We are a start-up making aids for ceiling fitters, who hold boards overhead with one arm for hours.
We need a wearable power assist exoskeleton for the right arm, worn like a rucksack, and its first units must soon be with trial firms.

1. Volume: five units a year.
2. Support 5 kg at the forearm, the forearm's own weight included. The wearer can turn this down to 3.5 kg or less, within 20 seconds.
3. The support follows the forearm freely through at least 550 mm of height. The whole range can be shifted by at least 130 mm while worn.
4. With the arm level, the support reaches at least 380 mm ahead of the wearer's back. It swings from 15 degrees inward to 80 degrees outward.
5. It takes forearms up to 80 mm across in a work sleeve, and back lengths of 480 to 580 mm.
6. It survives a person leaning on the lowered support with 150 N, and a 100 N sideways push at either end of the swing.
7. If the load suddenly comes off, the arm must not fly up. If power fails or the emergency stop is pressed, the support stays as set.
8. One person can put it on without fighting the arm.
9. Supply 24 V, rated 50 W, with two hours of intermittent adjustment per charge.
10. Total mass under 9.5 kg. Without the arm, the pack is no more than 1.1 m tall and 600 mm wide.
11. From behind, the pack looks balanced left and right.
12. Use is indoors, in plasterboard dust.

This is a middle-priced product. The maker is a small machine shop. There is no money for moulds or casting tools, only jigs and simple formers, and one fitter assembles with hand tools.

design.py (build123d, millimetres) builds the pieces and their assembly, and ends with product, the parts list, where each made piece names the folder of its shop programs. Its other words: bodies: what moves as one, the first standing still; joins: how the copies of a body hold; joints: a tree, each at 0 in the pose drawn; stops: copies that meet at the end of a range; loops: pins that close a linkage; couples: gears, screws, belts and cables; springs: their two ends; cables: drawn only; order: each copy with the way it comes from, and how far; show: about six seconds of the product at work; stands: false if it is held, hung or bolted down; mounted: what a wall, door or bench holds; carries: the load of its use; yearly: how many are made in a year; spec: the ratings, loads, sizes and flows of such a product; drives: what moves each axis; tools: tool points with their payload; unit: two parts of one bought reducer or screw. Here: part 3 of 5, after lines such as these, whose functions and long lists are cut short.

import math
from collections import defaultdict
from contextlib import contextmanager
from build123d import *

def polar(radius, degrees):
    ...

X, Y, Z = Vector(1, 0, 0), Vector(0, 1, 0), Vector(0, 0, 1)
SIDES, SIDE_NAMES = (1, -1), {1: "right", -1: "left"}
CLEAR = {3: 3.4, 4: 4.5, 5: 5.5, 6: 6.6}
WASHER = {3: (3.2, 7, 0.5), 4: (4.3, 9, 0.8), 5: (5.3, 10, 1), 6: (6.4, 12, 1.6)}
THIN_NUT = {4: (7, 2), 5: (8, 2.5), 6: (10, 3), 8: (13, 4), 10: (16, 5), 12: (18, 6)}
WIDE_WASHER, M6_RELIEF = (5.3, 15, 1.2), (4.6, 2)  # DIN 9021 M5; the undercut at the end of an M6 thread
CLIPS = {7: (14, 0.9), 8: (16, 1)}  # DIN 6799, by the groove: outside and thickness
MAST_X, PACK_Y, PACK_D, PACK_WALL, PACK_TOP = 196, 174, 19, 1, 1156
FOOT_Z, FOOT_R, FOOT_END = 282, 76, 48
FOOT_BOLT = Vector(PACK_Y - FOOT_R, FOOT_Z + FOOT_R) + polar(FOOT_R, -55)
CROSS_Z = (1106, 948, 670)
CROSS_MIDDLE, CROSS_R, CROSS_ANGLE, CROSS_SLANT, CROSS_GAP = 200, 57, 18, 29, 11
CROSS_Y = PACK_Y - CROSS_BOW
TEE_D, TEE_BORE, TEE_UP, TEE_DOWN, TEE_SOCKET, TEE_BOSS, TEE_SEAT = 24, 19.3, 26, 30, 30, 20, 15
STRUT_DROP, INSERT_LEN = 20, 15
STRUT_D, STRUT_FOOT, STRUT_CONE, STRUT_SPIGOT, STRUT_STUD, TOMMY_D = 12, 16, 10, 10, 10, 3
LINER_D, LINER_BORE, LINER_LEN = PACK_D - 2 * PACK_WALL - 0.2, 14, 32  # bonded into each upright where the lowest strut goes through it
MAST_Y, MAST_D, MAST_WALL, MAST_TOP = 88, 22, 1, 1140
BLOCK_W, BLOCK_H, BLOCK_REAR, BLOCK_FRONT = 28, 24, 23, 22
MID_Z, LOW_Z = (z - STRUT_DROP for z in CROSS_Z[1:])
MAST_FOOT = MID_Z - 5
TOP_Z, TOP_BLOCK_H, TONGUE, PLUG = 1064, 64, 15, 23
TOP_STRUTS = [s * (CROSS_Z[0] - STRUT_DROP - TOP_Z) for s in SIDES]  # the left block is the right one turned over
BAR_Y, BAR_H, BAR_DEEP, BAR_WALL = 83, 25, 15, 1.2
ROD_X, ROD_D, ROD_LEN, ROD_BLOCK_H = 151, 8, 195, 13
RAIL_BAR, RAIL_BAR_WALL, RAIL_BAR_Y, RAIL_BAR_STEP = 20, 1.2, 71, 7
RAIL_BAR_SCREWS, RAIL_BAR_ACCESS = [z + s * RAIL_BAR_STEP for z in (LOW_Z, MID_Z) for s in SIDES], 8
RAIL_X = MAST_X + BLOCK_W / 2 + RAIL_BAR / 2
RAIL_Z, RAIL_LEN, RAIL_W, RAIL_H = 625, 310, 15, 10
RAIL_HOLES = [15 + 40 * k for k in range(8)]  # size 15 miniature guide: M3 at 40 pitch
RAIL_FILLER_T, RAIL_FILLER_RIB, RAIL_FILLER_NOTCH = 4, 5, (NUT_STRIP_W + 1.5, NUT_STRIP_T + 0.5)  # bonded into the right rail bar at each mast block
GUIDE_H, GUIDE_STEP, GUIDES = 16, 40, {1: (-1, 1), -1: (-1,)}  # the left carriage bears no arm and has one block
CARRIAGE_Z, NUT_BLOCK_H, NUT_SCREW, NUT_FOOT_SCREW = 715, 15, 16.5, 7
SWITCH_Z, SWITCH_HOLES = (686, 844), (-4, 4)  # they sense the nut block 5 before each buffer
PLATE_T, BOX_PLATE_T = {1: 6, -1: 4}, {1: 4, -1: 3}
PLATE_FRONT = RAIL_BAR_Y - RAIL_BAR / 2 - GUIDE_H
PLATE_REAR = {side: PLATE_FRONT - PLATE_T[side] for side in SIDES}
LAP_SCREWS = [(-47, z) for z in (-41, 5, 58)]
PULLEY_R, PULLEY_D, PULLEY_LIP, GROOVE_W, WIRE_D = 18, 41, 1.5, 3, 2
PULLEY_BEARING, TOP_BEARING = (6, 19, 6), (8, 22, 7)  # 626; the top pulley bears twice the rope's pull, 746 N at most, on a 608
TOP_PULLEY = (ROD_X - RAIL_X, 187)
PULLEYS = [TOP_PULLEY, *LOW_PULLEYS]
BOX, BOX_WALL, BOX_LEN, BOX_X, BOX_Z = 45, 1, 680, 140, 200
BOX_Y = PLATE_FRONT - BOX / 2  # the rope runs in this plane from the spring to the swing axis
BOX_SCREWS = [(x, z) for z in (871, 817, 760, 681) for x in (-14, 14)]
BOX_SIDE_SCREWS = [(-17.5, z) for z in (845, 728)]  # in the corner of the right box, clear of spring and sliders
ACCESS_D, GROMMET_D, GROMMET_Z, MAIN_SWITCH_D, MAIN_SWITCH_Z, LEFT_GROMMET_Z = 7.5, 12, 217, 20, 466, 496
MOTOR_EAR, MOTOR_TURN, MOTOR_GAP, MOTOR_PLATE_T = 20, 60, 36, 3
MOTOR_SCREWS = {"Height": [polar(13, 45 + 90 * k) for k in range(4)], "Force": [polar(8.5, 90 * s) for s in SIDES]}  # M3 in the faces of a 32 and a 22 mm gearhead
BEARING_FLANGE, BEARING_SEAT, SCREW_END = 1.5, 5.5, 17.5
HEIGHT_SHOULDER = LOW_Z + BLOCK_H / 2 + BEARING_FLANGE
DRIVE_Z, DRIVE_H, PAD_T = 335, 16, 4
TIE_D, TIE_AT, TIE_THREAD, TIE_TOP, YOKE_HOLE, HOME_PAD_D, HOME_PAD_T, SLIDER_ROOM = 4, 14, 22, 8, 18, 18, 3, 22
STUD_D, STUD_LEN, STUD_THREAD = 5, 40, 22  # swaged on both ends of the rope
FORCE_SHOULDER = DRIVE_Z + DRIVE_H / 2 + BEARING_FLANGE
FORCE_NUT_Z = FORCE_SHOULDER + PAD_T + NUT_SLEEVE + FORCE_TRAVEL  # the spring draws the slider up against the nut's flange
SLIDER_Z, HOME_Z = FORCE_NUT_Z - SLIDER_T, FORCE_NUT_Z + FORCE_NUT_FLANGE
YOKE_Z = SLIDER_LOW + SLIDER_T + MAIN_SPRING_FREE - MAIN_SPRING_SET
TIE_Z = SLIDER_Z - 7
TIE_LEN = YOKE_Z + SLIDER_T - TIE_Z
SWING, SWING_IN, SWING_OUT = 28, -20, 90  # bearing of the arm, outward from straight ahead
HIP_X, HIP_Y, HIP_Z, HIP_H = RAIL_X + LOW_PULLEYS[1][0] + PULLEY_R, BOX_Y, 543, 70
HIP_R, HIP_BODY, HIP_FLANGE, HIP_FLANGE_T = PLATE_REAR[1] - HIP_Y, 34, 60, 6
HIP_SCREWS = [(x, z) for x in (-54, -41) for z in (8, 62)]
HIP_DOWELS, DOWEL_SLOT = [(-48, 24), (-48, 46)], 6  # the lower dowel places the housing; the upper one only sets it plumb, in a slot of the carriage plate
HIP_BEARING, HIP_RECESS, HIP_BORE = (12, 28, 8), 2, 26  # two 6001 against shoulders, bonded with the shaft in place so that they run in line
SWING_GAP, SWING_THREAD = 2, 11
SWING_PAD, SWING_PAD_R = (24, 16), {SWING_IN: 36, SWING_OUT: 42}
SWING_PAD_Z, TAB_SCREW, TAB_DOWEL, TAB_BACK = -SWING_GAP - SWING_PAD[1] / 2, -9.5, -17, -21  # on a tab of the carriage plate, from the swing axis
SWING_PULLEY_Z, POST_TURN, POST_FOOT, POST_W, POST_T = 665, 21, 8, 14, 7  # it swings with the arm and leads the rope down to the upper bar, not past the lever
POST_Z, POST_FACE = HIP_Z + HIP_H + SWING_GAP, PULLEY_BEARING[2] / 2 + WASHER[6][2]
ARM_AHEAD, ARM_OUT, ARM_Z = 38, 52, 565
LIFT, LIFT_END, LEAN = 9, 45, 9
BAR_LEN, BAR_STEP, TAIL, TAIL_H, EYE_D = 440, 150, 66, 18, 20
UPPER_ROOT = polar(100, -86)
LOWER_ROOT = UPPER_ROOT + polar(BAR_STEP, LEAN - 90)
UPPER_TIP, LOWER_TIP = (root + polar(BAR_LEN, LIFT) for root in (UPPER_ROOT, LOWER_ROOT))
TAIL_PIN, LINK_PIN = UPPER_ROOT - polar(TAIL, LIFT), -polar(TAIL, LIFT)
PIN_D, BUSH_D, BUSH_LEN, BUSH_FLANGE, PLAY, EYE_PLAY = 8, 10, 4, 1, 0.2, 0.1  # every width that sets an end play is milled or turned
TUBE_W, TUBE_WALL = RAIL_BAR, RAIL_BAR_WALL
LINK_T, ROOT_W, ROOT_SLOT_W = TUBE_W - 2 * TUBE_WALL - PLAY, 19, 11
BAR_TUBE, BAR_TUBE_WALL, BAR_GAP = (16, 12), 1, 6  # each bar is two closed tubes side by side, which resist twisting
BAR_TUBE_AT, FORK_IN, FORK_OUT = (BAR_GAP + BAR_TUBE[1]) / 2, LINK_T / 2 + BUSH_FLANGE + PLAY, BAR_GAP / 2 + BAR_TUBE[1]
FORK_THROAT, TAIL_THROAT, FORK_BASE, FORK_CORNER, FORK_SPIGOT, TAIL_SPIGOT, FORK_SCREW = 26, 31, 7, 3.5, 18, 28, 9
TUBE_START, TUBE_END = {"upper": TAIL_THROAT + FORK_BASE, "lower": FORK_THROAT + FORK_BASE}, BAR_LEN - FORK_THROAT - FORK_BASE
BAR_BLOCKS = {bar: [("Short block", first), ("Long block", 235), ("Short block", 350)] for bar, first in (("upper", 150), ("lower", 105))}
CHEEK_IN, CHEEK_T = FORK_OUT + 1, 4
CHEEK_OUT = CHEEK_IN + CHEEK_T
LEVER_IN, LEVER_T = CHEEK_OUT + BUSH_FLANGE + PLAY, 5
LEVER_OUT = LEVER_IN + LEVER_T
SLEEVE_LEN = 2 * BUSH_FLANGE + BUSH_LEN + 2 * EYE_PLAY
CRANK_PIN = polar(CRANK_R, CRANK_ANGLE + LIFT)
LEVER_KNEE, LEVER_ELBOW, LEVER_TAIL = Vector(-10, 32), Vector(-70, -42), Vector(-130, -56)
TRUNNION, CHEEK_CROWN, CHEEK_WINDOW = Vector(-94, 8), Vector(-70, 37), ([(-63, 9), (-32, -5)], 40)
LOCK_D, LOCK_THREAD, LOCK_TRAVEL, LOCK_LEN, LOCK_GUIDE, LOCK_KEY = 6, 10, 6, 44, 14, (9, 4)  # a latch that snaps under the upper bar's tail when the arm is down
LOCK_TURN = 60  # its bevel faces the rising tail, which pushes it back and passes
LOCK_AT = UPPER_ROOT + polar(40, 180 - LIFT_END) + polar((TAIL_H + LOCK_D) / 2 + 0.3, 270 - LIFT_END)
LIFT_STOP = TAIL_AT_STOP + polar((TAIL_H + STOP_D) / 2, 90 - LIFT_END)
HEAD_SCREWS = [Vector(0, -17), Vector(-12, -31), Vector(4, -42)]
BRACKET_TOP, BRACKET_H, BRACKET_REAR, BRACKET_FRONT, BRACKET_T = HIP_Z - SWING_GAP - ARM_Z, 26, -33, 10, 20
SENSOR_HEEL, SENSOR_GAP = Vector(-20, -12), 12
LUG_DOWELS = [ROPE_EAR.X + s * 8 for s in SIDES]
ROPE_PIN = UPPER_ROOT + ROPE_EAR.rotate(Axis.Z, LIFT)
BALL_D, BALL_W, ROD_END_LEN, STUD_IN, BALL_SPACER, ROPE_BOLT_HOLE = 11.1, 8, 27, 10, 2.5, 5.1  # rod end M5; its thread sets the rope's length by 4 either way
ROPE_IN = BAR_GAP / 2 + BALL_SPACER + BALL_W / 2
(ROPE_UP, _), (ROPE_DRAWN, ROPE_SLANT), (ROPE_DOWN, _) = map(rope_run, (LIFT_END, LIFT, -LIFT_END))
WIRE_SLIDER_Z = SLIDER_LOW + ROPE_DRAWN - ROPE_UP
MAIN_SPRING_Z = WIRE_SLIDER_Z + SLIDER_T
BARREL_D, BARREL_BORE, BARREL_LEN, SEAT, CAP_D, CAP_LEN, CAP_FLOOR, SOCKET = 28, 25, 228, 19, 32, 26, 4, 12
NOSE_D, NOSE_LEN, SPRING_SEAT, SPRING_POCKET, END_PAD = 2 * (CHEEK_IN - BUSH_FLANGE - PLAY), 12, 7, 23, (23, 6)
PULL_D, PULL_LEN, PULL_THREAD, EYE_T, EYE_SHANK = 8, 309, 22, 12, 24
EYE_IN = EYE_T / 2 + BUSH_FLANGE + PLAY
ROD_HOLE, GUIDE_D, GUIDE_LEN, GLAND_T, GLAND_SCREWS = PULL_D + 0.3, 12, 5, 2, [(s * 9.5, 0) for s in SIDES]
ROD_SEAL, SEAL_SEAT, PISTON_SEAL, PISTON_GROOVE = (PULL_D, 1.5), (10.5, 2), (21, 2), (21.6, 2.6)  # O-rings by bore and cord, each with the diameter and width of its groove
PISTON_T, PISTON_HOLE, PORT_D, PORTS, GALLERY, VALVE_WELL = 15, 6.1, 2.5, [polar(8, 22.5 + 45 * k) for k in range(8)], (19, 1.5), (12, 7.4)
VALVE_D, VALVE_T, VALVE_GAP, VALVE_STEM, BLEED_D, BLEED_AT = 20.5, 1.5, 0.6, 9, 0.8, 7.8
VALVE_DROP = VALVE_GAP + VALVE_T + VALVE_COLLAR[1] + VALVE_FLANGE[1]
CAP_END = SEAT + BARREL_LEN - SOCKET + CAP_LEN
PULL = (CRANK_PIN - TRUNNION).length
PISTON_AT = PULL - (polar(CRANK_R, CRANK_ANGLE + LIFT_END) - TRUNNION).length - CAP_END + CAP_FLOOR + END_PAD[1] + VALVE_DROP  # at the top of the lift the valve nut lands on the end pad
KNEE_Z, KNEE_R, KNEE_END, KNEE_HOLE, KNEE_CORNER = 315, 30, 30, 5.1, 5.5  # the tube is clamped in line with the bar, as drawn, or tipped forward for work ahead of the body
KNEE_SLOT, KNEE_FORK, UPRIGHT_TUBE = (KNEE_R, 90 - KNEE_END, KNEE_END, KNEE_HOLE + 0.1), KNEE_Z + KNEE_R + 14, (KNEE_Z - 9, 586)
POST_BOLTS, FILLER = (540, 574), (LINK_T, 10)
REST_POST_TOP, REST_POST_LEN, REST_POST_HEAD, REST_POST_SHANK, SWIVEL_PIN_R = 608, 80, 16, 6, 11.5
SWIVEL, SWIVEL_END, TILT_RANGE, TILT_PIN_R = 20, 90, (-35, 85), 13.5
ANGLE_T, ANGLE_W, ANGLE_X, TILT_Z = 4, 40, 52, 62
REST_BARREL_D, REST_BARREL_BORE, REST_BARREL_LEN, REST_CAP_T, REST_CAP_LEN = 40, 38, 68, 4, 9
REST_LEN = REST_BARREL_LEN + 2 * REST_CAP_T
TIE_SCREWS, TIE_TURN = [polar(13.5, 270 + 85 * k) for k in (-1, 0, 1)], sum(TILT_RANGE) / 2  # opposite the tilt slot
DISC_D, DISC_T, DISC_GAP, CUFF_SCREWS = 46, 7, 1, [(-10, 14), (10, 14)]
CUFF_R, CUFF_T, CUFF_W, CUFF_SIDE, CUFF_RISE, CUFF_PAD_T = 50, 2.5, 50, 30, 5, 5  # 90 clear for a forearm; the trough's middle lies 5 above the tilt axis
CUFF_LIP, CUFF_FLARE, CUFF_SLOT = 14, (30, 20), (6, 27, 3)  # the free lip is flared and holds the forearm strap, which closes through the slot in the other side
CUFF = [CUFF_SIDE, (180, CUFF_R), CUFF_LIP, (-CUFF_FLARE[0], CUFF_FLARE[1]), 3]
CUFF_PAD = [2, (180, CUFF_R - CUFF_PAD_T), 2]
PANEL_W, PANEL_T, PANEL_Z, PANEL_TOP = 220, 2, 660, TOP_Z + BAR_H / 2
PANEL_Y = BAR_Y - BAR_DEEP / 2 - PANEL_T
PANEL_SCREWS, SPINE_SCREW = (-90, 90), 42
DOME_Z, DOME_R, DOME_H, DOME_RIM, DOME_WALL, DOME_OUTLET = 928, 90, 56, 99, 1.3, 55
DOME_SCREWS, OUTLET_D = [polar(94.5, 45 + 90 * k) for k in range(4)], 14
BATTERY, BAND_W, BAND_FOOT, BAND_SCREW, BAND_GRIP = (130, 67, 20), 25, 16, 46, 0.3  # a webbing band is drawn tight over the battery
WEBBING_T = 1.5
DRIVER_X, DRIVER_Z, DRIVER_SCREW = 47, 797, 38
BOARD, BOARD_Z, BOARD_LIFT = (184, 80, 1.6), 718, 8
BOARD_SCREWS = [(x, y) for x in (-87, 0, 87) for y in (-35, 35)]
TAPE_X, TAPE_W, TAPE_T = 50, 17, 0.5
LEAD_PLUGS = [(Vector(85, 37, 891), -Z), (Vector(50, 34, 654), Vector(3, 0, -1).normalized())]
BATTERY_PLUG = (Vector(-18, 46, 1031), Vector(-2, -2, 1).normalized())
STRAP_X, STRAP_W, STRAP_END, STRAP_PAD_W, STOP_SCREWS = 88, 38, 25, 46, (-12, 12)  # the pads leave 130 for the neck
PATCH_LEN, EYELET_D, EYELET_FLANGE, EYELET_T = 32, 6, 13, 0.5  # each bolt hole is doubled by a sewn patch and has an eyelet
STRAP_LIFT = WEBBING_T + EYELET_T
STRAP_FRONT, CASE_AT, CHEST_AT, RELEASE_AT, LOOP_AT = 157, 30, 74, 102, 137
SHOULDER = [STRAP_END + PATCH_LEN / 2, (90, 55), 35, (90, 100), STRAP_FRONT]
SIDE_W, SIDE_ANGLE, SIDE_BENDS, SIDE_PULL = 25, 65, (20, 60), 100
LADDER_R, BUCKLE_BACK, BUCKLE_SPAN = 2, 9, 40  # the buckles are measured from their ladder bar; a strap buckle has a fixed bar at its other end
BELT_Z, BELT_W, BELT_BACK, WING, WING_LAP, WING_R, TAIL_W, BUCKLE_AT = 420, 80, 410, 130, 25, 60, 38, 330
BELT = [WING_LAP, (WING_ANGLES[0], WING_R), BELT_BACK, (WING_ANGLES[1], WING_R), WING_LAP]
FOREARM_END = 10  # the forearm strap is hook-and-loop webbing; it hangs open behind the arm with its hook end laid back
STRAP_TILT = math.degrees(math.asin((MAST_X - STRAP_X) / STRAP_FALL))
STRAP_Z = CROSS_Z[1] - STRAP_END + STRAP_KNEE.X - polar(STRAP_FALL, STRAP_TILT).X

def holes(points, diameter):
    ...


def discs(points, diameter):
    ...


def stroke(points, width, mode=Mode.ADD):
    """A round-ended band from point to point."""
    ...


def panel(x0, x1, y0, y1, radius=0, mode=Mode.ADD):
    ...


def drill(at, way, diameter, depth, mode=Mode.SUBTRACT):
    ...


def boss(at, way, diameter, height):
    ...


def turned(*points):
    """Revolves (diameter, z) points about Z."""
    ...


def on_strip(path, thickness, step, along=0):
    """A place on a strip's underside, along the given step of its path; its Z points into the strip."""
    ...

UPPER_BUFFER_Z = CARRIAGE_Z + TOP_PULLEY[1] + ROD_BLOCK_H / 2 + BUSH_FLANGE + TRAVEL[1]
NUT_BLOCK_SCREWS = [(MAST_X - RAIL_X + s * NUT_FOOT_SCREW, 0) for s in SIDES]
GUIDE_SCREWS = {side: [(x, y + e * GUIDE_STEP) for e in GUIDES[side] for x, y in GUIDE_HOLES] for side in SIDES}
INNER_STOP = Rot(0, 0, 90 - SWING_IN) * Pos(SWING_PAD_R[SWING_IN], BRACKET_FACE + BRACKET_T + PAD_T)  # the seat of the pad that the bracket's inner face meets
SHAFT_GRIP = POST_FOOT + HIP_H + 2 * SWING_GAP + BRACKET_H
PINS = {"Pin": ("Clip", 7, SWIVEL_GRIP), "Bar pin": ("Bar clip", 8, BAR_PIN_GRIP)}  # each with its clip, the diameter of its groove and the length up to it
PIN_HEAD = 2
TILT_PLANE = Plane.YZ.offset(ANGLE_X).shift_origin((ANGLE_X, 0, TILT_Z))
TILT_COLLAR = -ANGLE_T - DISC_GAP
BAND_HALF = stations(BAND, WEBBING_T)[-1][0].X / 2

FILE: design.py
def strap_case(length, height, corner):
    with BuildPart() as p:
        with BuildSketch():
            RectangleRounded(length, STRAP_W, corner)
        extrude(amount=height)
        for y in STOP_SCREWS:
            drill((0, y, 0), Z, 4, 8)
    return p.part


def make_stop_case():
    return strap_case(38, 26, 6)


def make_hand_control():
    """One knob sets the height, the other the force; the drives run only while the button in its side is held"""
    with BuildPart() as p:
        add(strap_case(54, 20, 6))
        for s in SIDES:
            boss((s * 14, 0, 20), Z, 16, 12)
        boss((0, STRAP_W / 2, 11), Y, 12, 3)
    return p.part


def make_lock_lever():
    """It latches at both ends: lock and free"""
    with BuildPart() as p:
        add(strap_case(18, 12, 4))
        with BuildSketch(Plane.XY.offset(12)):
            stroke([(0, -12), (0, 12)], 8)
        extrude(amount=9)
    return p.part


def make_stop_button():
    with BuildPart() as p:
        turned((0, 0), (14, 0), (14, 8), (30, 9), (30, 14), (24, 18), (0, 19))
    return p.part


def make_driver():
    with BuildPart() as p:
        with BuildSketch():
            RectangleRounded(86, 52, 2)
            holes([(s * DRIVER_SCREW, 0) for s in SIDES], CLEAR[3])
        extrude(amount=3)
        with BuildSketch():
            panel(-33, 33, -25, 0)
        extrude(amount=24)
        with BuildSketch(), Locations((-12, 11)), GridLocations(8, 0, 6, 1):
            Rectangle(2, 23)
        extrude(amount=22)
        with BuildSketch():
            panel(12, 34, 17, 25)
        extrude(amount=16)
        for x in (17, 28):
            boss((x, 8, 0), Z, 10, 22)
    return p.part


def make_battery():
    with BuildPart() as p:
        Box(*BATTERY, align=(Align.CENTER, Align.CENTER, Align.MIN))
        fillet(p.edges().filter_by(Axis.Y), 9)
    return p.part


BUCKLE_BAR = WEBBING_T + LADDER_R


def ladder_lock(webbing, length):
    """The body of a buckle: the webbing goes in low, turns round the bar at the origin and comes out high."""
    half = (webbing + 1) / 2
    with BuildPart() as p:
        with BuildSketch(Plane.XY.offset(-2)):
            panel(-BUCKLE_BACK, length, -half - 3, half + 3, 2.5)
            panel(-4, 6, -half, half, mode=Mode.SUBTRACT)
        extrude(amount=2 * BUCKLE_BAR + 4)
        for z in (0, 2 * BUCKLE_BAR - WEBBING_T):
            with BuildSketch(Plane.XY.offset(z)):
                panel(-BUCKLE_BACK, 0, -half, half)
            extrude(amount=WEBBING_T, mode=Mode.SUBTRACT)
        boss((0, -half, BUCKLE_BAR), Y, 2 * LADDER_R - 0.04, 2 * half)
    return p.part


def make_buckle(tongue):
    with BuildPart() as p:
        add(ladder_lock(TAIL_W, 12 if tongue else 40))
        if tongue:
            with BuildSketch(), GridLocations(0, 15, 1, 3), Locations((23, 0)):
                RectangleRounded(28, 7, 2)
            extrude(amount=2 * BUCKLE_BAR)
    return p.part


def make_strap_buckle():
    """Its two halves are drawn as one"""
    half = (SIDE_W + 1) / 2
    with BuildPart() as p:
        add(ladder_lock(SIDE_W, BUCKLE_SPAN + 4))
        with BuildSketch(Plane.XY.offset(-2)):
            discs([(BUCKLE_SPAN / 2, s * (half + 9)) for s in SIDES], 16)
            panel(BUCKLE_SPAN - 6, BUCKLE_SPAN + 4, -half, half)
        extrude(amount=2 * BUCKLE_BAR + 4, mode=Mode.SUBTRACT)
        boss((BUCKLE_SPAN, -half, BUCKLE_BAR), Y, 2 * LADDER_R - 0.04, 2 * half)
    return p.part


def make_eyelet():
    top = 2 * STRAP_LIFT
    with BuildPart() as p:
        turned((CLEAR[4], 0), (EYELET_FLANGE, 0), (EYELET_FLANGE, EYELET_T), (EYELET_D, EYELET_T), (EYELET_D, top), (CLEAR[4], top))
    return p.part


def make_lock_case():
    """The nose stands on z = 0; the cable enters at the top."""
    with BuildPart() as p:
        turned((0, 0), (LOCK_THREAD, 0), (LOCK_THREAD, LOCK_GUIDE), (12, LOCK_GUIDE), (12, LOCK_LEN - 9), (7, LOCK_LEN - 7), (7, LOCK_LEN), (0, LOCK_LEN))
        drill((0, 0, 0), Z, LOCK_D + 0.06, LOCK_GUIDE + LOCK_TRAVEL + 5)
        with BuildSketch(Plane.XY.offset(LOCK_GUIDE + 1)):
            Rectangle(*[size + 0.1 for size in LOCK_KEY])
        extrude(amount=LOCK_TRAVEL + 4, mode=Mode.SUBTRACT)
    return p.part


def make_lock_pin():
    """Drawn pulled back; a key keeps its bevel toward -X. Its spring is not drawn"""
    key, tip = LOCK_GUIDE + 1 + LOCK_TRAVEL, LOCK_D / 2 - 0.5
    with BuildPart() as p:
        boss((0, 0, 0), Z, LOCK_D, key + 4)
        with BuildSketch(Plane.XY.offset(key)):
            Rectangle(*LOCK_KEY)
        extrude(amount=4)
        split(bisect_by=Plane(origin=(tip, 0, 0), z_dir=X + Z))
    return p.part


def make_rope_eye():
    """A rod end; its bore lies along X and its shank along Z."""
    with BuildPart() as p:
        boss(X * -3, X, 18, 6)
        with BuildSketch(Plane.XY.offset(ROD_END_LEN - 16)):
            Circle(4.5)
        extrude(amount=16)
        boss(Z * 7, Z, 5.8, 5)
        Sphere(BALL_D / 2 + 0.03, mode=Mode.SUBTRACT)
        drill(Z * ROD_END_LEN, -Z, STUD_D, STUD_IN + 4)
    return p.part


def make_rope_ball():
    with BuildPart() as p:
        Sphere(BALL_D / 2)
        Box(BALL_D + 1, BALL_D + 1, BALL_W, mode=Mode.INTERSECT)
        drill(Z * -BALL_W, Z, 5.02, 2 * BALL_W)
    return p.part


def make_rope_stud():
    with BuildPart() as p:
        turned((0, 0), (STUD_D - 1, 0), (STUD_D, 0.5), (STUD_D, STUD_LEN - 3), (STUD_D - 2, STUD_LEN), (WIRE_D, STUD_LEN), (WIRE_D, STUD_THREAD), (0, STUD_THREAD))
    return p.part


def lead_plug(length, width, bore):
    with BuildPart() as p:
        with BuildSketch():
            RectangleRounded(width, width, 1.5)
            Circle(bore / 2, mode=Mode.SUBTRACT)
        extrude(amount=length / 2, both=True)
    return p.part


# Assembly: each copy is noted with its place, its body and its step in the order

PLACES, BODIES, JOINS, STEPS = defaultdict(list), defaultdict(list, frame=[]), [], [[]]
SCREW_NAMES = {"ISO4762": "Cap screw", "ISO7380": "Button screw", "ISO10642": "Countersunk screw", "ISO4026": "Set screw", "TAPPING": "Tapping screw"}
CAP, BUTTON, SUNK, GRUB, TAPPING = SCREW_NAMES
STANDARD, KEY = {}, {}


def facing(at, way, x_dir=None):
    return Plane(tuple(at), x_dir=x_dir, z_dir=way).location


def axis_of(place):
    return Plane(place).z_dir


def numbers(vector, digits=3):
    return [round(v, digits) + 0.0 for v in vector]


def put_together(members, way, travel):
    """One step of the order: (piece, place, body) copies that come in from the given way."""
    names = []
    for piece, place, body in members:
        PLACES[piece].append(place)
        names.append(f"{piece}-{len(PLACES[piece])}")
        if body:
            BODIES[body].append(names[-1])
    STEPS[-1].append({"put": names, **({"from": numbers(way, 6), "travel": travel} if STEPS[-1] else {})})
    return names


def put(piece, place, body, way=None, travel=30, **joins):
    """A copy that comes in along its own Z unless a way is given; press="Plate-1" and the like name its joins."""
    (name,) = put_together([(piece, place, body)], axis_of(place) if way is None else way, travel)
    JOINS.extend([name, other, kind] for kind, others in joins.items() for other in ([others] if isinstance(others, str) else others))
    return name


def reeve(piece, place, body, **joins):
    """Webbing that is threaded through its buckle."""
    name = put(piece, place, body, **joins)
    STEPS[-1][-1] = {"put": [name], "in_place": "threaded"}
    return name


@contextmanager
def group(name, way, travel):
    """What is put inside is built on the bench and then fitted as one."""
    STEPS.append([])
    yield
    steps = STEPS.pop()
    STEPS[-1] += [{"group": name, "steps": steps}, {"put": [f"@{name}"], "from": numbers(way, 6), "travel": travel}]


def screws(standard, size, length, places, body, washer=False):
    """Screws whose heads stand on the places."""
    sizes = f"{'' if standard == TAPPING else 'M'}{size}x{length}"
    piece = f"{SCREW_NAMES[standard]} {sizes}"
    STANDARD[piece] = f"{standard} {sizes}"
    for place in places:
        if washer:
            STANDARD[f"Washer M{size}"] = f"ISO7089 M{size}"
            put(f"Washer M{size}", place, body, travel=5)
        put(piece, place * Pos(0, 0, WASHER[size][2] if washer else 0), body, travel=length + 2)


def bolts(standard, size, length, places, grip, body, washer=False):
    """Screws through a grip, with lock nuts behind it."""
    screws(standard, size, length, places, body, washer)
    STANDARD[f"Lock nut M{size}"] = f"ISO10511 M{size}"
    for place in places:
        put(f"Lock nut M{size}", place * Pos(0, 0, -grip) * Rot(180, 0, 0), body, travel=length - grip + 1)


def thin_nut(size, place, body, way=None, travel=20):
    STANDARD[f"Thin nut M{size}"] = f"ISO4035 M{size}{'x1' if size > 6 else ''}"
    put(f"Thin nut M{size}", place, body, way, travel)


def bearing(size, place, outer_body, inner_body, way, travel, seat=None, shaft=None):
    outer, inner = put_together([(f"Bearing {size} outer", place, outer_body), (f"Bearing {size} inner", place, inner_body)], way, travel)
    JOINS.extend(join for join in ([outer, seat, "glue"], [inner, shaft, "press"]) if join[1])
    return outer, inner


def bushes(place, thickness, body, holder, piece="Bush"):
    """A flanged bush from each side of a link that is centred on the place."""
    for turn in (0, 180):
        put(piece, place * Rot(turn, 0, 0) * Pos(0, 0, thickness / 2), body, travel=10, press=holder)


def pin(piece, place, body, holder):
    clip, groove, grip = PINS[piece]
    name = put(piece, place, body, travel=grip + 5, press=holder)
    seat = place * Pos(0, 0, -grip - CLIPS[groove][1] - 0.02)
    put(clip, seat, body, -Plane(seat).x_dir, 14, snap=name)
    return name


def on_carriage(side, at, y):
    return Vector(side * (RAIL_X + Vector(at).X), y, CARRIAGE_Z + Vector(at).Y)


def plate_place(side, rear, thickness):
    """Left plates are right ones turned over."""
    return facing(on_carriage(side, (0, 0), rear + thickness * (side > 0)), -Y * side, X * side)


def flipped(side):
    return Rot(0, 90 - 90 * side, 0)


def on_panel(x, z, height=0):
    return facing((x, PANEL_Y - height, z), -Y, X)


ARM_WAY, ARM_SIDE = polar(1, 90 - SWING), polar(1, -SWING)
ARM = facing(Vector(HIP_X, HIP_Y, ARM_Z) + ARM_WAY * ARM_AHEAD + ARM_SIDE * ARM_OUT, ARM_SIDE, ARM_WAY)


def arm(at=(0, 0), out=0, turn=0):
    return ARM * Pos(*tuple(at)[:2], out) * Rot(0, 0, turn)


def inward(at, out):
    return arm(at, -out) * Rot(180, 0, 0)


PULL_ANGLE = math.degrees(math.atan2((CRANK_PIN - TRUNNION).Y, (CRANK_PIN - TRUNNION).X))
CYLINDER = arm(TRUNNION, 0, PULL_ANGLE) * Plane.YZ.location
UPRIGHT = arm(LOWER_TIP, 0, LEAN) * Plane.ZX.location
REST = UPRIGHT * Pos(0, 0, REST_POST_TOP + BUSH_FLANGE) * Rot(0, 0, SWIVEL)
TILT = REST * TILT_PLANE.location
CABLE_POST = Pos(HIP_X, HIP_Y, POST_Z) * Rot(0, 0, 90 - SWING - POST_TURN)
SWING_PULLEY = CABLE_POST * facing((PULLEY_R, 0, SWING_PULLEY_Z - POST_Z), -Y, X)
ROPE_BALL = arm(ROPE_PIN, -ROPE_IN)
ROPE_WAY = ((SWING_PULLEY * Pos(polar(PULLEY_R, 180 + ROPE_SLANT))).position - ROPE_BALL.position).normalized()

ROPE_EYE = facing(ROPE_BALL.position, ROPE_WAY, ARM_SIDE - ROPE_WAY * ARM_SIDE.dot(ROPE_WAY))
EYE_STUD, SLIDER_STUD = ROPE_EYE * Pos(0, 0, ROD_END_LEN - STUD_IN), Pos(BOX_X, BOX_Y, WIRE_SLIDER_Z - 8)
LOCK = arm(LOCK_AT, -CHEEK_IN, LOCK_TURN) * Rot(180, 0, 0)
SENSOR = arm(LOWER_ROOT, -LINK_T / 2 - SENSOR_GAP, math.degrees(math.atan2(SENSOR_HEEL.Y, SENSOR_HEEL.X))) * Rot(180, 0, 0)
STRAPS = {s: facing((s * STRAP_X, CROSS_Y + PACK_D / 2 + STRAP_LIFT, CROSS_Z[1] - STRAP_END), Y, Z) for s in SIDES}
SIDE_STRAPS = {s: Pos(s * MAST_X, PACK_Y + PACK_D / 2 + STRAP_LIFT, STRAP_Z) * Rot(0, -s * STRAP_TILT, 0) * facing(-Z * STRAP_END, Y, Z) for s in SIDES}
BELT_MIDDLE = facing((0, PACK_Y + PACK_D / 2 + STRAP_LIFT, BELT_Z), Y, X)
BELT_PLACE = BELT_MIDDLE * on_strip(BELT, WEBBING_T, 2, BELT_BACK / 2).inverse()
STOP_CASE, HAND_CONTROL, LOCK_LEVER, CHEST = (
    STRAPS[s] * on_strip(SHOULDER, WEBBING_T, 4, along) * Rot(180, 0, 0) for s, along in ((-1, CASE_AT), (1, CASE_AT), (1, RELEASE_AT), (1, CHEST_AT)))


def fit_pack_frame():
    def upright(s):
        name = put("Pack upright", Pos(s * MAST_X, PACK_Y, FOOT_Z), "frame", Z)
        put("Upright liner", Pos(s * MAST_X, PACK_Y, LOW_Z - LINER_LEN / 2), "frame", travel=PACK_TOP - LOW_Z + LINER_LEN, glue=name)
        for z in CROSS_Z[::-1]:
            put("Tee", Pos(s * MAST_X, PACK_Y, z) * Rot(0, 0, 90 - 90 * s), "frame", travel=PACK_TOP - z + 40)

    upright(1)
    for piece, z in zip(("Top tube", "Cross tube", "Cross tube"), CROSS_Z):
        with group(f"cross tube {z}", -X, 40):
            tube = put(piece, Pos(0, CROSS_Y, z), "frame")
            for s in SIDES:
                put("Tube insert", facing((s * (MAST_X - CROSS_GAP - INSERT_LEN), PACK_Y, z), X * s), "frame", travel=20, glue=tube)
    with group("left upright", -X, 40):
        upright(-1)
    screws(CAP, 5, 45, [facing((s * (MAST_X + TEE_BOSS), PACK_Y, z), X * s) for s in SIDES for z in CROSS_Z], "frame", washer=True)
    bolts(BUTTON, 4, 25, [facing((s * (MAST_X - PACK_D / 2), FOOT_BOLT.X, FOOT_BOLT.Y), X * -s) for s in SIDES], PACK_D, "frame")


def fit_screw_drive(drive, foot, block, body, screw):
    """Spacer, lower bearing, thin nut, coupling and gearmotor under a bearing block whose underside is at foot."""
    spindle = f"{drive.lower()} screw"
    put(f"{drive} spacer", foot * Pos(0, 0, BEARING_SEAT), spindle, -Z, 45)
    bearing("F608", foot * Pos(0, 0, -BEARING_FLANGE), body, spindle, -Z, 30, block)
    thin_nut(8, foot * Pos(0, 0, -BEARING_FLANGE - 4), spindle, -Z, 25)
    coupling = put(f"{drive} coupling", foot * Pos(0, 0, -30), spindle, -Z, 20, clamp=screw)
    ears = [foot * Pos(s * MOTOR_EAR, 0, -MOTOR_GAP) for s in SIDES]
    for ear in ears:
        put("Motor spacer", ear, body, -Z, 10)
    face = foot * Pos(0, 0, -MOTOR_GAP - MOTOR_PLATE_T)
    with group(f"{drive.lower()} motor", -Z, 30):
        _, shaft = put_together([(f"{drive} motor", face, body), (f"{drive} motor shaft", face, spindle)], Z, 0)
        put(f"{drive} motor plate", face, body, travel=25)
        screws(CAP, 3, 8, [face * Pos(at + Z * MOTOR_PLATE_T) for at in MOTOR_SCREWS[drive]], body)
    JOINS.append([coupling, shaft, "clamp"])
    screws(CAP, 4, 50, [ear * Pos(0, 0, -MOTOR_PLATE_T) * Rot(180, 0, 0) for ear in ears], body)


def fit_masts():
    def strut(s, z):
        put("Steel strut" if (s, z) == (1, LOW_Z) else "Strut", facing((s * MAST_X, MAST_Y + BLOCK_FRONT, z), Y), "frame", travel=STRUT_STUD + 2)

    axis = Pos(MAST_X, MAST_Y)
    with group("height drive", -Y, 60):
        nut = axis * Pos(0, 0, CARRIAGE_Z + NUT_BLOCK_H / 2) * Rot(0, 0, 90)
        screw, _ = put_together([("Height screw", axis * Pos(0, 0, HEIGHT_SHOULDER), "height screw"), ("Height nut", nut, "carriage")], Z, 0)
        put("Nut block", axis * Pos(0, 0, CARRIAGE_Z), "carriage", -Z, 130)
        screws(CAP, 4, 12, [nut * Pos(s * NUT_SCREW, 0, 5) for s in SIDES], "carriage")
        buffer = put("Lower buffer", axis * Pos(0, 0, HEIGHT_SHOULDER), "frame", -Z, 70)
        outer, _ = bearing("F608", axis * Pos(0, 0, HEIGHT_SHOULDER) * Rot(180, 0, 0), "frame", "height screw", -Z, 60, shaft=screw)
        JOINS.append([buffer, outer, "glue"])
        block = put("Mast block", axis * Pos(0, 0, LOW_Z), "frame", -Z, 60, glue=outer)
        fit_screw_drive("Height", axis * Pos(0, 0, LOW_Z - BLOCK_H / 2) * Rot(0, 0, MOTOR_TURN), block, "frame", screw)
        outer, _ = bearing("608", axis * Pos(0, 0, MID_Z - BLOCK_H / 2), "frame", "height screw", Z, 15, shaft=screw)
        put("Mast block", axis * Pos(0, 0, MID_Z), "frame", glue=outer)
        for z in (LOW_Z, MID_Z):
            strut(1, z)
    for z in (LOW_Z, MID_Z):
        with group(f"left block {z}", -Y, 40):
            put("Mast block", Pos(-MAST_X, MAST_Y, z) * flipped(-1), "frame")
            strut(-1, z)
    with group("top bar", -Y, 40):
        bar = put("Top bar", Pos(0, BAR_Y, TOP_Z), "frame")
        for s in SIDES:
            put("Top block", Pos(s * MAST_X, MAST_Y, TOP_Z) * flipped(s), "frame", X * s)
            strut(s, TOP_Z + TOP_STRUTS[0])
            under = Pos(s * ROD_X, BAR_Y, TOP_Z - BAR_H / 2)
            put("Guide rod", under * Pos(0, 0, -ROD_LEN), "frame", -Z)
            screws(CAP, 4, 35, [under * Pos(0, 0, BAR_H)], "frame")
        put("Upper buffer", Pos(ROD_X, BAR_Y, UPPER_BUFFER_Z), "frame", -Z, ROD_LEN + 10, glue=bar)
    for end in [facing((s * MAST_X, PACK_Y + TEE_SEAT, z - STRUT_DROP), Y) for s in SIDES for z in CROSS_Z]:
        put("Wide washer", end, "frame", travel=5)
        screws(BUTTON, 5, 10, [end * Pos(0, 0, WIDE_WASHER[2])], "frame")
    for s in SIDES:
        put("Mast", Pos(s * MAST_X, MAST_Y, MAST_FOOT), "frame", travel=MAST_TOP - MAST_FOOT)
    screws(GRUB, 5, 12, [facing((s * MAST_X, MAST_Y - MAST_D / 2 - 12, MID_Z), -Y) for s in SIDES], "frame")
    screws(CAP, 5, 35, [facing((s * MAST_X, MAST_Y - BLOCK_W / 2, TOP_Z), -Y) for s in SIDES], "frame")
    for k, s in enumerate(SIDES, 1):
        put("Mast plug", Pos(s * MAST_X, MAST_Y, MAST_TOP), "frame", travel=12, press=f"Mast-{k}")
        for end in (Pos(s * MAST_X, PACK_Y, PACK_TOP), facing((s * MAST_X, FOOT_END, FOOT_Z), -Y)):
            put("Pack plug", end, "frame", travel=12, press=f"Pack upright-{k}")


def fit_slide(s, body):
    foot = RAIL_BAR_Y - RAIL_BAR / 2
    wall = s * (RAIL_X - RAIL_BAR / 2 + RAIL_BAR_WALL)
    bar_at, seats = Pos(s * RAIL_X, RAIL_BAR_Y, RAIL_Z), [facing((wall, RAIL_BAR_Y, z), X * s) for z in RAIL_BAR_SCREWS]
    if s > 0:
        with group("right rail bar", X, 30):
            bar = put("Right rail bar", bar_at, "frame")
            for z, way in ((LOW_Z, -Z), (MID_Z, Z)):
                put("Rail bar filler", facing((wall, RAIL_BAR_Y, z), X, Z), "frame", way, 45, glue=bar)
        screws(BUTTON, 4, 16, [seat * Pos(0, 0, RAIL_FILLER_T) for seat in seats], "frame")
    else:
        put("Left rail bar", bar_at, "frame", -X)
        screws(BUTTON, 4, 10, seats, "frame")
    put("Nut strip", facing((s * RAIL_X, foot + RAIL_BAR_WALL, RAIL_Z), Y, Z), "frame", -Z, RAIL_LEN)
    rail = put("Rail", Pos(s * RAIL_X, foot, RAIL_Z), "frame", -Y)
    screws(CAP, 3, 10, [facing((s * RAIL_X, foot - RAIL_H + 4.5, RAIL_Z + z), -Y) for z in RAIL_HOLES], "frame")
    for z in (RAIL_HOLES[0], RAIL_HOLES[-1]):
        put("Rail cap", facing((s * RAIL_X, foot - RAIL_H + 1.2, RAIL_Z + z), -Y), "frame", travel=5, press=rail)
    for e in GUIDES[s]:
        put("Guide block", Pos(s * RAIL_X, foot, CARRIAGE_Z + e * GUIDE_STEP), body, Z * e, RAIL_LEN)
    for z in SWITCH_Z if s > 0 else ():
        place = facing((RAIL_X, RAIL_BAR_Y + RAIL_BAR / 2, z), Y, X)
        put("Limit switch", place, "frame", travel=10)
        screws(TAPPING, 2.9, 13, [place * Pos(x, 0, 7) for x in SWITCH_HOLES], "frame")
    with group(f"rod block {SIDE_NAMES[s]}", -Z, 70):
        place = Pos(s * ROD_X, BAR_Y, CARRIAGE_Z + TOP_PULLEY[1])
        put("Slide bush", place * Pos(0, 0, ROD_BLOCK_H / 2), body, travel=8, press=put("Rod block", place, body))
    if s < 0:
        screws(GRUB, 4, 8, [place * facing(Y * (ROD_D / 2 + 8), Y)], body)
        put("Shim", facing(on_carriage(s, TOP_PULLEY, PLATE_FRONT + BOX_PLATE_T[s]), Y), body, -Y, 10)
    put("Box plate" if s > 0 else "Left box plate", plate_place(s, PLATE_FRONT, BOX_PLATE_T[s]), body, -Y)
    rear = PLATE_REAR[s]
    put("Carriage plate" if s > 0 else "Pulley plate", plate_place(s, rear, PLATE_T[s]), body, -Y)
    screws(CAP, 3, PLATE_T[s] + 4, [facing(on_carriage(s, at, rear), -Y) for at in GUIDE_SCREWS[s]], body)
    if s > 0:
        screws(BUTTON, 4, 12, [facing(on_carriage(s, at, rear), -Y) for at in NUT_BLOCK_SCREWS], body)
    bolts(BUTTON, 4, 16, [facing(on_carriage(s, at, rear), -Y) for at in LAP_SCREWS], PLATE_T[s] + BOX_PLATE_T[s], body)
    box_name = put("Right box" if s > 0 else "Left box", Pos(s * BOX_X, BOX_Y, BOX_Z), body, -Y, 60)
    screws(BUTTON, 3, 6, [facing((s * (BOX_X + x), PLATE_FRONT - BOX_WALL, z), -Y) for x, z in BOX_SCREWS], body)
    return box_name


def fit_pulley(name, place, wheel, body, top=False):
    """The place is the middle of the bearing; its Z points at the plate."""
    width, way = (TOP_BEARING if top else PULLEY_BEARING)[2], axis_of(place)
    with group(name, -way, 15):
        seat = put("Top pulley" if top else "Pulley", place * Pos(0, 0, -width / 2 - PULLEY_LIP), wheel)
        bearing("608" if top else "626", place * Pos(0, 0, -width / 2), wheel, body, way, 12, seat)
    return [place * facing(Z * -width / 2, -Z)]


def fit_pulleys(s, body):
    for k, at in enumerate(PULLEYS):
        top = k == 0
        place = facing(on_carriage(s, at, BOX_Y + (0 if top else PLATE_REAR[s] - PLATE_REAR[1])), Y)
        put("Top pulley spacer" if top else "Pulley spacer", place * Pos(0, 0, (TOP_BEARING if top else PULLEY_BEARING)[2] / 2), body, -Y, 10)
        heads = fit_pulley(f"pulley {k + 1} {SIDE_NAMES[s]}", place, f"{SIDE_NAMES[s]} pulley {k + 1}", body, top)
        screws(BUTTON, 6, 45 if top else 25, heads, body, washer=top)


def fit_force_drive():
    axis = Pos(BOX_X, BOX_Y)
    shoulder = FORCE_SHOULDER
    with group("force drive", -Z, BOX_LEN):
        nut = axis * Pos(0, 0, FORCE_NUT_Z) * Rot(0, 0, 90)
        screw, _ = put_together([("Force screw", axis * Pos(0, 0, shoulder), "force screw"), ("Force nut", nut, "nut slider")], Z, 0)
        put("Nut slider", axis * Pos(0, 0, SLIDER_Z), "nut slider", -Z, 130)
        put("Home pad", axis * Pos(0, 0, HOME_Z), "force screw")
        put("Stop washer", axis * Pos(0, 0, HOME_Z + HOME_PAD_T), "force screw")
        screws(BUTTON, 6, 10, [axis * Pos(0, 0, HOME_Z + HOME_PAD_T + WASHER[6][2])], "force screw")
        pad = put("Stop pad", axis * Pos(0, 0, shoulder), "carriage", -Z, 60)
        outer, _ = bearing("F608", axis * Pos(0, 0, shoulder) * Rot(180, 0, 0), "carriage", "force screw", -Z, 50, shaft=screw)
        JOINS.append([pad, outer, "glue"])
        block = put("Drive block", axis * Pos(0, 0, DRIVE_Z), "carriage", -Z, 50, glue=outer)
        fit_screw_drive("Force", axis * Pos(0, 0, DRIVE_Z - DRIVE_H / 2) * Rot(0, 0, 45), block, "carriage", screw)
        ties = [axis * Pos(0, s * TIE_AT) for s in SIDES]
        with group("spring pack", Z, 60):
            put("Spring yoke", axis * Pos(0, 0, YOKE_Z), "nut slider")
            for tie in ties:
                put("Tie rod", tie * Pos(0, 0, TIE_Z), "nut slider", -Z, 10)
            put("Main spring", axis * Pos(0, 0, MAIN_SPRING_Z), None, -Z, TIE_LEN)
            with group("wire slider", -Z, YOKE_Z - TIE_Z):
                put("Rope stud", SLIDER_STUD, "wire slider")
                thin_nut(5, axis * Pos(0, 0, MAIN_SPRING_Z), "wire slider", -Z)
                put("Wire slider", axis * Pos(0, 0, WIRE_SLIDER_Z), "wire slider", -Z)
                put("Lock nut M5", axis * Pos(0, 0, WIRE_SLIDER_Z) * Rot(180, 0, 0), "wire slider", travel=10)
            for tie in ties:
                thin_nut(4, tie * Pos(0, 0, HOME_Z), "nut slider", -Z, 25)
        for tie in ties:
            put("Lock nut M4", tie * Pos(0, 0, SLIDER_Z) * Rot(180, 0, 0), "nut slider", travel=10)
    screws(BUTTON, 4, 10, [facing(Vector(BOX_X, BOX_Y, DRIVE_Z) + way * BOX / 2, way) for way in (X, -X, Y)], "carriage")
    screws(TAPPING, 2.9, 6.5, [facing((BOX_X + BOX / 2, BOX_Y + y, z), X) for y, z in BOX_SIDE_SCREWS], "carriage")


def fit_hip():
    axis, upper = Pos(HIP_X, HIP_Y, HIP_Z), HIP_H - HIP_RECESS
    tab = axis * Pos(0, HIP_R, SWING_PAD_Z)
    with group("swing stop", Y, 20):
        stop = put("Swing stop", axis * Pos(0, 0, SWING_PAD_Z), "carriage")
        put("Dowel 4x12", tab * facing(X * TAB_DOWEL, Y), "carriage", -Y, 10, press=stop)
        KEY[SWING_IN] = put("Swing buffer", axis * INNER_STOP * facing(Z * SWING_PAD_Z, -Y, X), "carriage", travel=5, glue=stop)
    screws(BUTTON, 5, 16, [tab * facing(X * TAB_SCREW, -Y)], "carriage")
    KEY[SWING_OUT] = put("Swing buffer", tab * facing(X * -SWING_PAD_R[SWING_OUT], -Y, X), "carriage", travel=5, glue="Carriage plate-1")
    with group("hip", -Y, 60):
        housing = put("Hip housing", axis, "carriage")
        bearing("6001", axis * Pos(0, 0, HIP_RECESS), "carriage", "swing", -Z, 15, housing)
        put("Inner spacer", axis * Pos(0, 0, HIP_RECESS + HIP_BEARING[2]), "swing", travel=HIP_H)
        bearing("6001", axis * Pos(0, 0, upper - HIP_BEARING[2]), "carriage", "swing", Z, 15, housing)
        put("Swing ring", axis * Pos(0, 0, upper), "swing", travel=10)
        put("Cable post", CABLE_POST, "swing")
        put("Swing shaft", CABLE_POST * Pos(0, 0, POST_FOOT), "swing", travel=SHAFT_GRIP + 15)
        put("Washer M6", SWING_PULLEY * Pos(0, 0, PULLEY_BEARING[2] / 2), "swing", -axis_of(SWING_PULLEY), 10)
        screws(BUTTON, 6, 16, fit_pulley("pulley 4", SWING_PULLEY, "swing pulley", "swing"), "swing")
        for x, z in HIP_DOWELS:
            put("Dowel 4x12", axis * facing((x, HIP_R - HIP_FLANGE_T, z), Y), "carriage", travel=20, press=housing)
    screws(CAP, 5, 12, [axis * facing((x, HIP_R - HIP_FLANGE_T, z), -Y) for x, z in HIP_SCREWS], "carriage")
    put("Swing ring", axis * Pos(0, 0, -SWING_GAP), "swing", -Z, 50)
    put("Swing bracket", axis * Pos(0, 0, -SWING_GAP) * Rot(0, 0, 90 - SWING), "swing", -Z, 50)
    thin_nut(12, axis * Pos(0, 0, -SWING_GAP - BRACKET_H - THIN_NUT[12][1]), "swing", -Z, 15)


def fit_cylinder():
    def at(z):
        return CYLINDER * Pos(0, 0, z)

    head, along = put("Cylinder head", CYLINDER, "cylinder"), axis_of(CYLINDER)
    put("Rod seal", at(NOSE_LEN - GUIDE_LEN - SEAL_SEAT[1] / 2), "cylinder", travel=10)
    put("Rod guide", at(NOSE_LEN - GUIDE_LEN), "cylinder", travel=8)
    put("Gland plate", at(NOSE_LEN), "cylinder", travel=8)
    screws(BUTTON, 3, 8, [CYLINDER * Pos(x, y, NOSE_LEN + GLAND_T) for x, y in GLAND_SCREWS], "cylinder")
    for turn in (0, 180):
        put("Trunnion", arm(TRUNNION) * Rot(turn, 0, 0), "cylinder", travel=15, press=head)
    top, disc = PISTON_AT + PISTON_T, PISTON_AT - VALVE_GAP
    put("Cylinder spring", at(top), None, -along, 20)
    with group("piston", -along, PULL_LEN + 10):
        put("Pull rod", at(top + WASHER[6][2] - PULL_THREAD), "pull rod")
        put("Washer M6", at(top), "pull rod", -along, 25)
        put("Piston", at(PISTON_AT), "pull rod", -along, 25)
        put("Piston seal", at(PISTON_AT + PISTON_T / 2), "pull rod", -along, 20)
        put("Valve spring", at(disc), None, -along, 15)
        put("Valve disc", at(disc - VALVE_T), "valve", -along, 10)
        put("Valve nut", at(PISTON_AT - VALVE_DROP), "pull rod", -along, 20)
    thin_nut(6, at(PULL - EYE_SHANK - THIN_NUT[6][1]), "pull rod")
    with group("rod eye", along, 15):
        place = arm(CRANK_PIN, 0, PULL_ANGLE)
        bushes(place, EYE_T, "pull rod", put("Rod eye", place, "pull rod"))
    put("Barrel", at(-SEAT - BARREL_LEN), "cylinder", -along, BARREL_LEN)
    with group("cylinder cap", -along, 20):
        cap = put("Cylinder cap", at(-CAP_END), "cylinder")
        put("End pad", at(CAP_FLOOR - CAP_END), "cylinder", glue=cap)


def pivot_sleeve(place, length, body):
    """A sleeve for the short link; its screw follows once that is on."""
    put("Pivot sleeve", place, body, travel=10)
    return lambda: screws(BUTTON, 5, length, [place * Pos(0, 0, SLEEVE_LEN)], body, washer=True)


def fit_fork():
    with group("crank", ARM_SIDE, 30):
        put("Crank", arm(out=-LEVER_OUT), "lever")
        for at in ((0, 0), CRANK_PIN):
            put("Cross shaft", arm(at), "lever", travel=10)
            screws(BUTTON, 4, 10, [inward(at, LEVER_OUT)], "lever", washer=True)

    def fit_cheek(piece, s):
        with group(piece.lower(), ARM_SIDE, 60):
            name = put(piece, arm(out=CHEEK_IN if s > 0 else -CHEEK_OUT), "swing")
            put("Bush", arm(out=CHEEK_OUT) if s > 0 else inward((0, 0), CHEEK_OUT), "swing", travel=8, press=name)
            put("Bush", inward(TRUNNION, -CHEEK_IN) if s > 0 else arm(TRUNNION, -CHEEK_IN), "swing", travel=8, press=name)

    fit_cheek("Inner cheek", -1)
    put("Packer", arm(out=-CHEEK_IN), "swing")
    with group("root link", ARM_SIDE, 30):
        link = put("Root link", arm(out=-LINK_T / 2), "swing")
        for at in (UPPER_ROOT, LOWER_ROOT):
            bushes(arm(at), LINK_T, "swing", link, "Bar bush")
    put("Packer", arm(out=LINK_T / 2), "swing")
    spacer = put("Stop spacer", arm(LIFT_STOP, -CHEEK_IN), "swing")
    put("Stop sleeve", arm(LIFT_STOP, 1 - CHEEK_IN), "swing", press=spacer)
    put("Eye spacer", arm(CRANK_PIN, -LEVER_IN), "lever", travel=50)
    with group("spring cylinder", ARM_SIDE, 50):
        fit_cylinder()
    put("Eye spacer", arm(CRANK_PIN, EYE_IN), "lever")
    fit_cheek("Outer cheek", 1)
    screws(SUNK, 5, 20, [arm(HEAD_SCREWS[0], CHEEK_OUT)], "swing")
    screws(SUNK, 5, 50, [arm(at, CHEEK_OUT) for at in (*HEAD_SCREWS[1:], LIFT_STOP)], "swing")
    with group("lever", ARM_SIDE, 20):
        put("Lever", arm(out=LEVER_IN), "lever")
        put("Lever knob", arm(LEVER_TAIL, LEVER_OUT), "lever")
        screws(BUTTON, 5, 12, [inward(LEVER_TAIL, -LEVER_IN)], "lever")
    screws(CAP, 4, 10, [arm(at, LEVER_OUT) for at in ((0, 0), CRANK_PIN)], "lever", washer=True)
    with group("lock", -ARM_SIDE, 10):
        put_together([("Lock case", LOCK, "swing"), ("Lock pin", LOCK, "lock")], Z, 0)
        thin_nut(LOCK_THREAD, LOCK * Pos(0, 0, CHEEK_T), "swing", ARM_SIDE, 12)


def fit_bar(bar, root, piece):
    """Tubes, forks and blocks are bonded with epoxy in a jig that holds the two pins parallel."""
    body, place = f"{bar} bar", arm(root, 0, LIFT)
    along, up = Plane(place).x_dir, Plane(place).y_dir
    first = put(piece, place, body)
    tubes = [put(f"{bar.title()} tube", place * Rot(turn, 0, 0) * Pos(0, 0, BAR_TUBE_AT), body, along, TAIL_SPIGOT + 2, glue=first) for turn in (0, 180)]
    last = put("Bar fork", place * Pos(BAR_LEN, 0) * Rot(0, 0, 180), body, along, FORK_SPIGOT + 2, glue=tubes)
    screws(BUTTON, 4, 8, [place * Rot(turn, 0, 0) * Pos(x, 0, FORK_OUT) for turn in (0, 180) for x in (TUBE_START[bar] + FORK_SCREW, TUBE_END - FORK_SCREW)], body)
    for block, x in BAR_BLOCKS[bar]:
        put(block, place * Pos(x, 0), body, up, 20, glue=tubes)
    if bar == "upper":
        lug = put("Rope lug", place, body, up, 20, glue=tubes)
        for x in LUG_DOWELS:
            put("Dowel 4x30", place * Pos(x, 0, -FORK_OUT), body, travel=32, press=lug)
    return first, last


def fit_bars():
    ahead, down = (Plane(arm(turn=turn)).x_dir for turn in (LIFT, LEAN - 90))
    with group("upper bar", down, BAR_STEP + 45):
        upper = fit_bar("upper", UPPER_ROOT, "Tail fork")
    pin("Bar pin", arm(UPPER_ROOT, FORK_OUT), "upper bar", upper[0])
    with group("lower bar", ahead, 30):
        lower = fit_bar("lower", LOWER_ROOT, "Bar fork")
    sensed = pin("Bar pin", inward(LOWER_ROOT, FORK_OUT), "lower bar", lower[0])
    with group("upright link", ahead, 30):
        bar = put("Upright bar", arm(LOWER_TIP, -LINK_T / 2, LEAN), "upright")
        for at in (LOWER_TIP, UPPER_TIP):
            bushes(arm(at), LINK_T, "upright", bar, "Bar bush")
        put("Upright tube", UPRIGHT * Pos(0, 0, UPRIGHT_TUBE[0]), "post", travel=60)
        bolts(BUTTON, 5, 30, [UPRIGHT * facing((-TUBE_W / 2, 0, KNEE_Z + up), -X) for up in (0, KNEE_R)], TUBE_W, "post", washer=True)
        KEY["knee"] = f"Button screw M5x30-{len(PLACES['Button screw M5x30'])}"
    pin("Bar pin", arm(UPPER_TIP, FORK_OUT), "upper bar", upper[1])
    pin("Bar pin", arm(LOWER_TIP, FORK_OUT), "lower bar", lower[1])
    with group("rope eye", -ARM_SIDE, 20):
        put_together([("Rope eye", ROPE_EYE, "rope eye"), ("Rope ball", ROPE_BALL, "upper bar")], Z, 0)
        with group("eye stud", ROPE_WAY, 15):
            put("Rope stud", EYE_STUD, "rope eye")
            thin_nut(5, ROPE_EYE * Pos(0, 0, ROD_END_LEN), "rope eye", -ROPE_WAY)
        for turn in (0, 180):
            put("Ball spacer", ROPE_BALL * Rot(turn, 0, 0) * Pos(0, 0, BALL_W / 2), "upper bar", travel=10)
    reach = 2 * ROPE_IN - BAR_GAP / 2
    bolts(BUTTON, 5, 30, [inward(ROPE_PIN, reach)], reach + BAR_GAP / 2, "upper bar", washer=True)
    put("Magnet", inward(LOWER_ROOT, FORK_OUT + PIN_HEAD), "lower bar", travel=5, glue=sensed)
    put("Sensor spacer", inward(LOWER_ROOT + SENSOR_HEEL, LINK_T / 2), "swing", travel=5)
    put("Angle sensor", SENSOR, "swing", travel=10)
    screws(BUTTON, 4, 25, [SENSOR * Pos(SENSOR_HEEL.length, 0, 4)], "swing")
    put("Tail spacer", arm(TAIL_PIN, FORK_OUT), "upper bar")
    waiting = [pivot_sleeve(arm(LINK_PIN, LEVER_OUT), 12, "lever"), pivot_sleeve(arm(TAIL_PIN, LEVER_OUT), 30, "upper bar")]
    with group("short link", ARM_SIDE, 15):
        inside = LEVER_OUT + BUSH_FLANGE + EYE_PLAY
        link = put("Short link", arm(LINK_PIN, inside), "short link")
        for at in (LINK_PIN, TAIL_PIN):
            put("Bush", arm(at, inside + BUSH_LEN), "short link", travel=8, press=link)
    for screw_on in waiting:
        screw_on()

def fit_rest():
    top = UPRIGHT * Pos(0, 0, REST_POST_TOP)
    put("Tube filler", UPRIGHT * facing(Y * -FILLER[1] / 2, Y, Z), "post", axis_of(UPRIGHT), 60)
    with group("rest", Plane(UPRIGHT).x_dir, 40):
        post = put("Rest post", top, "post")
        bushes(top * Pos(0, 0, -REST_POST_HEAD / 2), REST_POST_HEAD, "post", post)
        KEY["swivel"] = put("Dowel 4x16", top * Pos(-SWIVEL_PIN_R, 0, -11.5), "post", travel=20, press=post)
        pin("Pin", REST * Pos(0, 0, ANGLE_T) * Rot(0, 0, -SWIVEL), "rest", put("Rest angle", REST, "rest"))
        barrel = TILT * Pos(0, 0, ANGLE_T) * Rot(0, 0, TIE_TURN)
        outward = axis_of(TILT)
        for k, place in enumerate((barrel, barrel * Pos(0, 0, REST_LEN) * Rot(0, 180, 0))):
            with group(f"rest cap {k + 1}", outward, 15):
                bearing("688", place, "rest", "cuff", -axis_of(place), 10, put("Rest cap", place, "rest"))
            if not k:
                put("Rest barrel", barrel * Pos(0, 0, REST_CAP_T), "rest", travel=15)
        screws(CAP, 4, 80, [barrel * Pos(at + Z * REST_LEN) for at in TIE_SCREWS], "rest")
        face = TILT * Pos(0, 0, -DISC_GAP - DISC_T)
        with group("tilt shaft", -outward, REST_LEN + 15):
            shaft = put("Tilt shaft", barrel, "cuff")
            disc = put("Rest disc", face, "cuff", -outward, 12, press=shaft)
            put("Tilt spacer", barrel * Pos(0, 0, TILT_COLLAR), "cuff", travel=REST_LEN + 15)
            KEY["tilt"] = put("Dowel 4x12", face * Pos(0, TILT_PIN_R, 0), "cuff", travel=15, press=disc)
        clip = barrel * Pos(0, 0, REST_LEN + PLAY + 0.03) * Rot(0, 0, -90)
        put("Clip", clip, "cuff", -Plane(clip).x_dir, 14, snap=shaft)
        trough = face * facing(Y * (CUFF_RISE + CUFF_SIDE), -Z, -Y)
        cuff = put("Cuff", trough, "cuff", -outward, 20)
        screws(BUTTON, 4, 10, [face * facing((x, y, -CUFF_T), -Z) for x, y in CUFF_SCREWS], "cuff")
        put("Cuff pad", trough * Pos(CUFF_SIDE - CUFF_PAD[0], 0, CUFF_T), "cuff", axis_of(REST), 4, glue=cuff)
        lip = trough * on_strip(CUFF, CUFF_T, 2, CUFF_LIP / 2) * Rot(180, 0, 0)
        put("Forearm strap", lip * Pos(-FOREARM_END, 0), "cuff", travel=10)
        screws(BUTTON, 4, 12, [lip * facing(Z * -CUFF_T, -Z)], "cuff")
        put("Washer M4", lip * Pos(0, 0, WEBBING_T), "cuff", travel=9)
        put("Lock nut M4", lip * Pos(0, 0, WEBBING_T + WASHER[4][2]), "cuff", travel=8)
    screws(BUTTON, 4, 30, [UPRIGHT * facing((-TUBE_W / 2, 0, z), -X) for z in POST_BOLTS], "post")


def fit_electrics(right_box, left_box):
    for s in SIDES:
        put("Panel post", facing((s * SPINE_SCREW, PANEL_Y + PANEL_T, CROSS_Z[2]), Y), "frame", -Y, 10)
    with group("panel", -Y, 120):
        sheet = put("Panel", on_panel(0, DOME_Z, -PANEL_T), "frame")
        put("Battery", on_panel(0, DOME_Z), "frame", clamp="Battery band-1")
        put("Battery band", on_panel(0, DOME_Z - BAND_HALF) * Rot(0, 0, 90), "frame")
        bolts(BUTTON, 3, 10, [on_panel(0, DOME_Z + s * BAND_SCREW, WEBBING_T) for s in SIDES], PANEL_T + WEBBING_T, "frame", washer=True)
        put("Dome", on_panel(0, DOME_Z), "frame", travel=40)
        bolts(BUTTON, 3, 8, [on_panel(at.X, DOME_Z + at.Y, DOME_WALL) for at in DOME_SCREWS], PANEL_T + DOME_WALL, "frame")
        for s in (-1, 1):
            put("Driver", on_panel(s * DRIVER_X, DRIVER_Z), "frame")
            bolts(BUTTON, 3, 10, [on_panel(s * DRIVER_X + e * DRIVER_SCREW, DRIVER_Z, 3) for e in SIDES], PANEL_T + 3, "frame")
        for x, y in BOARD_SCREWS:
            put("Board spacer", on_panel(x, BOARD_Z + y), "frame", travel=10)
        put("Control board", on_panel(0, BOARD_Z, BOARD_LIFT), "frame")
        bolts(BUTTON, 3, 16, [on_panel(x, BOARD_Z + y, BOARD_LIFT + BOARD[2]) for x, y in BOARD_SCREWS], PANEL_T + BOARD_LIFT + BOARD[2], "frame")
    screws(TAPPING, 4.2, 9.5, [on_panel(x, TOP_Z) for x in PANEL_SCREWS], "frame")
    screws(BUTTON, 4, 12, [on_panel(s * SPINE_SCREW, CROSS_Z[2]) for s in SIDES], "frame")
    put("Tape", on_panel(TAPE_X, PANEL_TOP) * Rot(0, 0, -90), "frame", glue=sheet)
    put("Grommet", facing((BOX_X - BOX / 2, BOX_Y, GROMMET_Z), -X), "carriage", travel=8, snap=right_box)
    put("Grommet", facing((BOX / 2 - BOX_X, BOX_Y, LEFT_GROMMET_Z), X), "frame", travel=8, snap=left_box)
    put("Main switch", facing((-BOX_X - BOX / 2, BOX_Y - 8, MAIN_SWITCH_Z), -X), "frame", travel=20, snap=left_box)
    for piece, (at, way) in zip(("Lead plug", "Lead plug", "Battery plug"), (*LEAD_PLUGS, BATTERY_PLUG)):
        put(piece, facing(at, way), "frame", -Y)


def fit_eyelet(place, webbing):
    """The place is a hole on the webbing's underside."""
    put("Strap patch", place * Pos(0, 0, -WEBBING_T), "frame", -axis_of(place), 5, sew=webbing)
    put("Eyelet", place * Pos(0, 0, -STRAP_LIFT), "frame", -axis_of(place), 6)
    put("Eyelet washer", place * Pos(0, 0, WEBBING_T), "frame", travel=4)
    return place * Pos(0, 0, STRAP_LIFT)
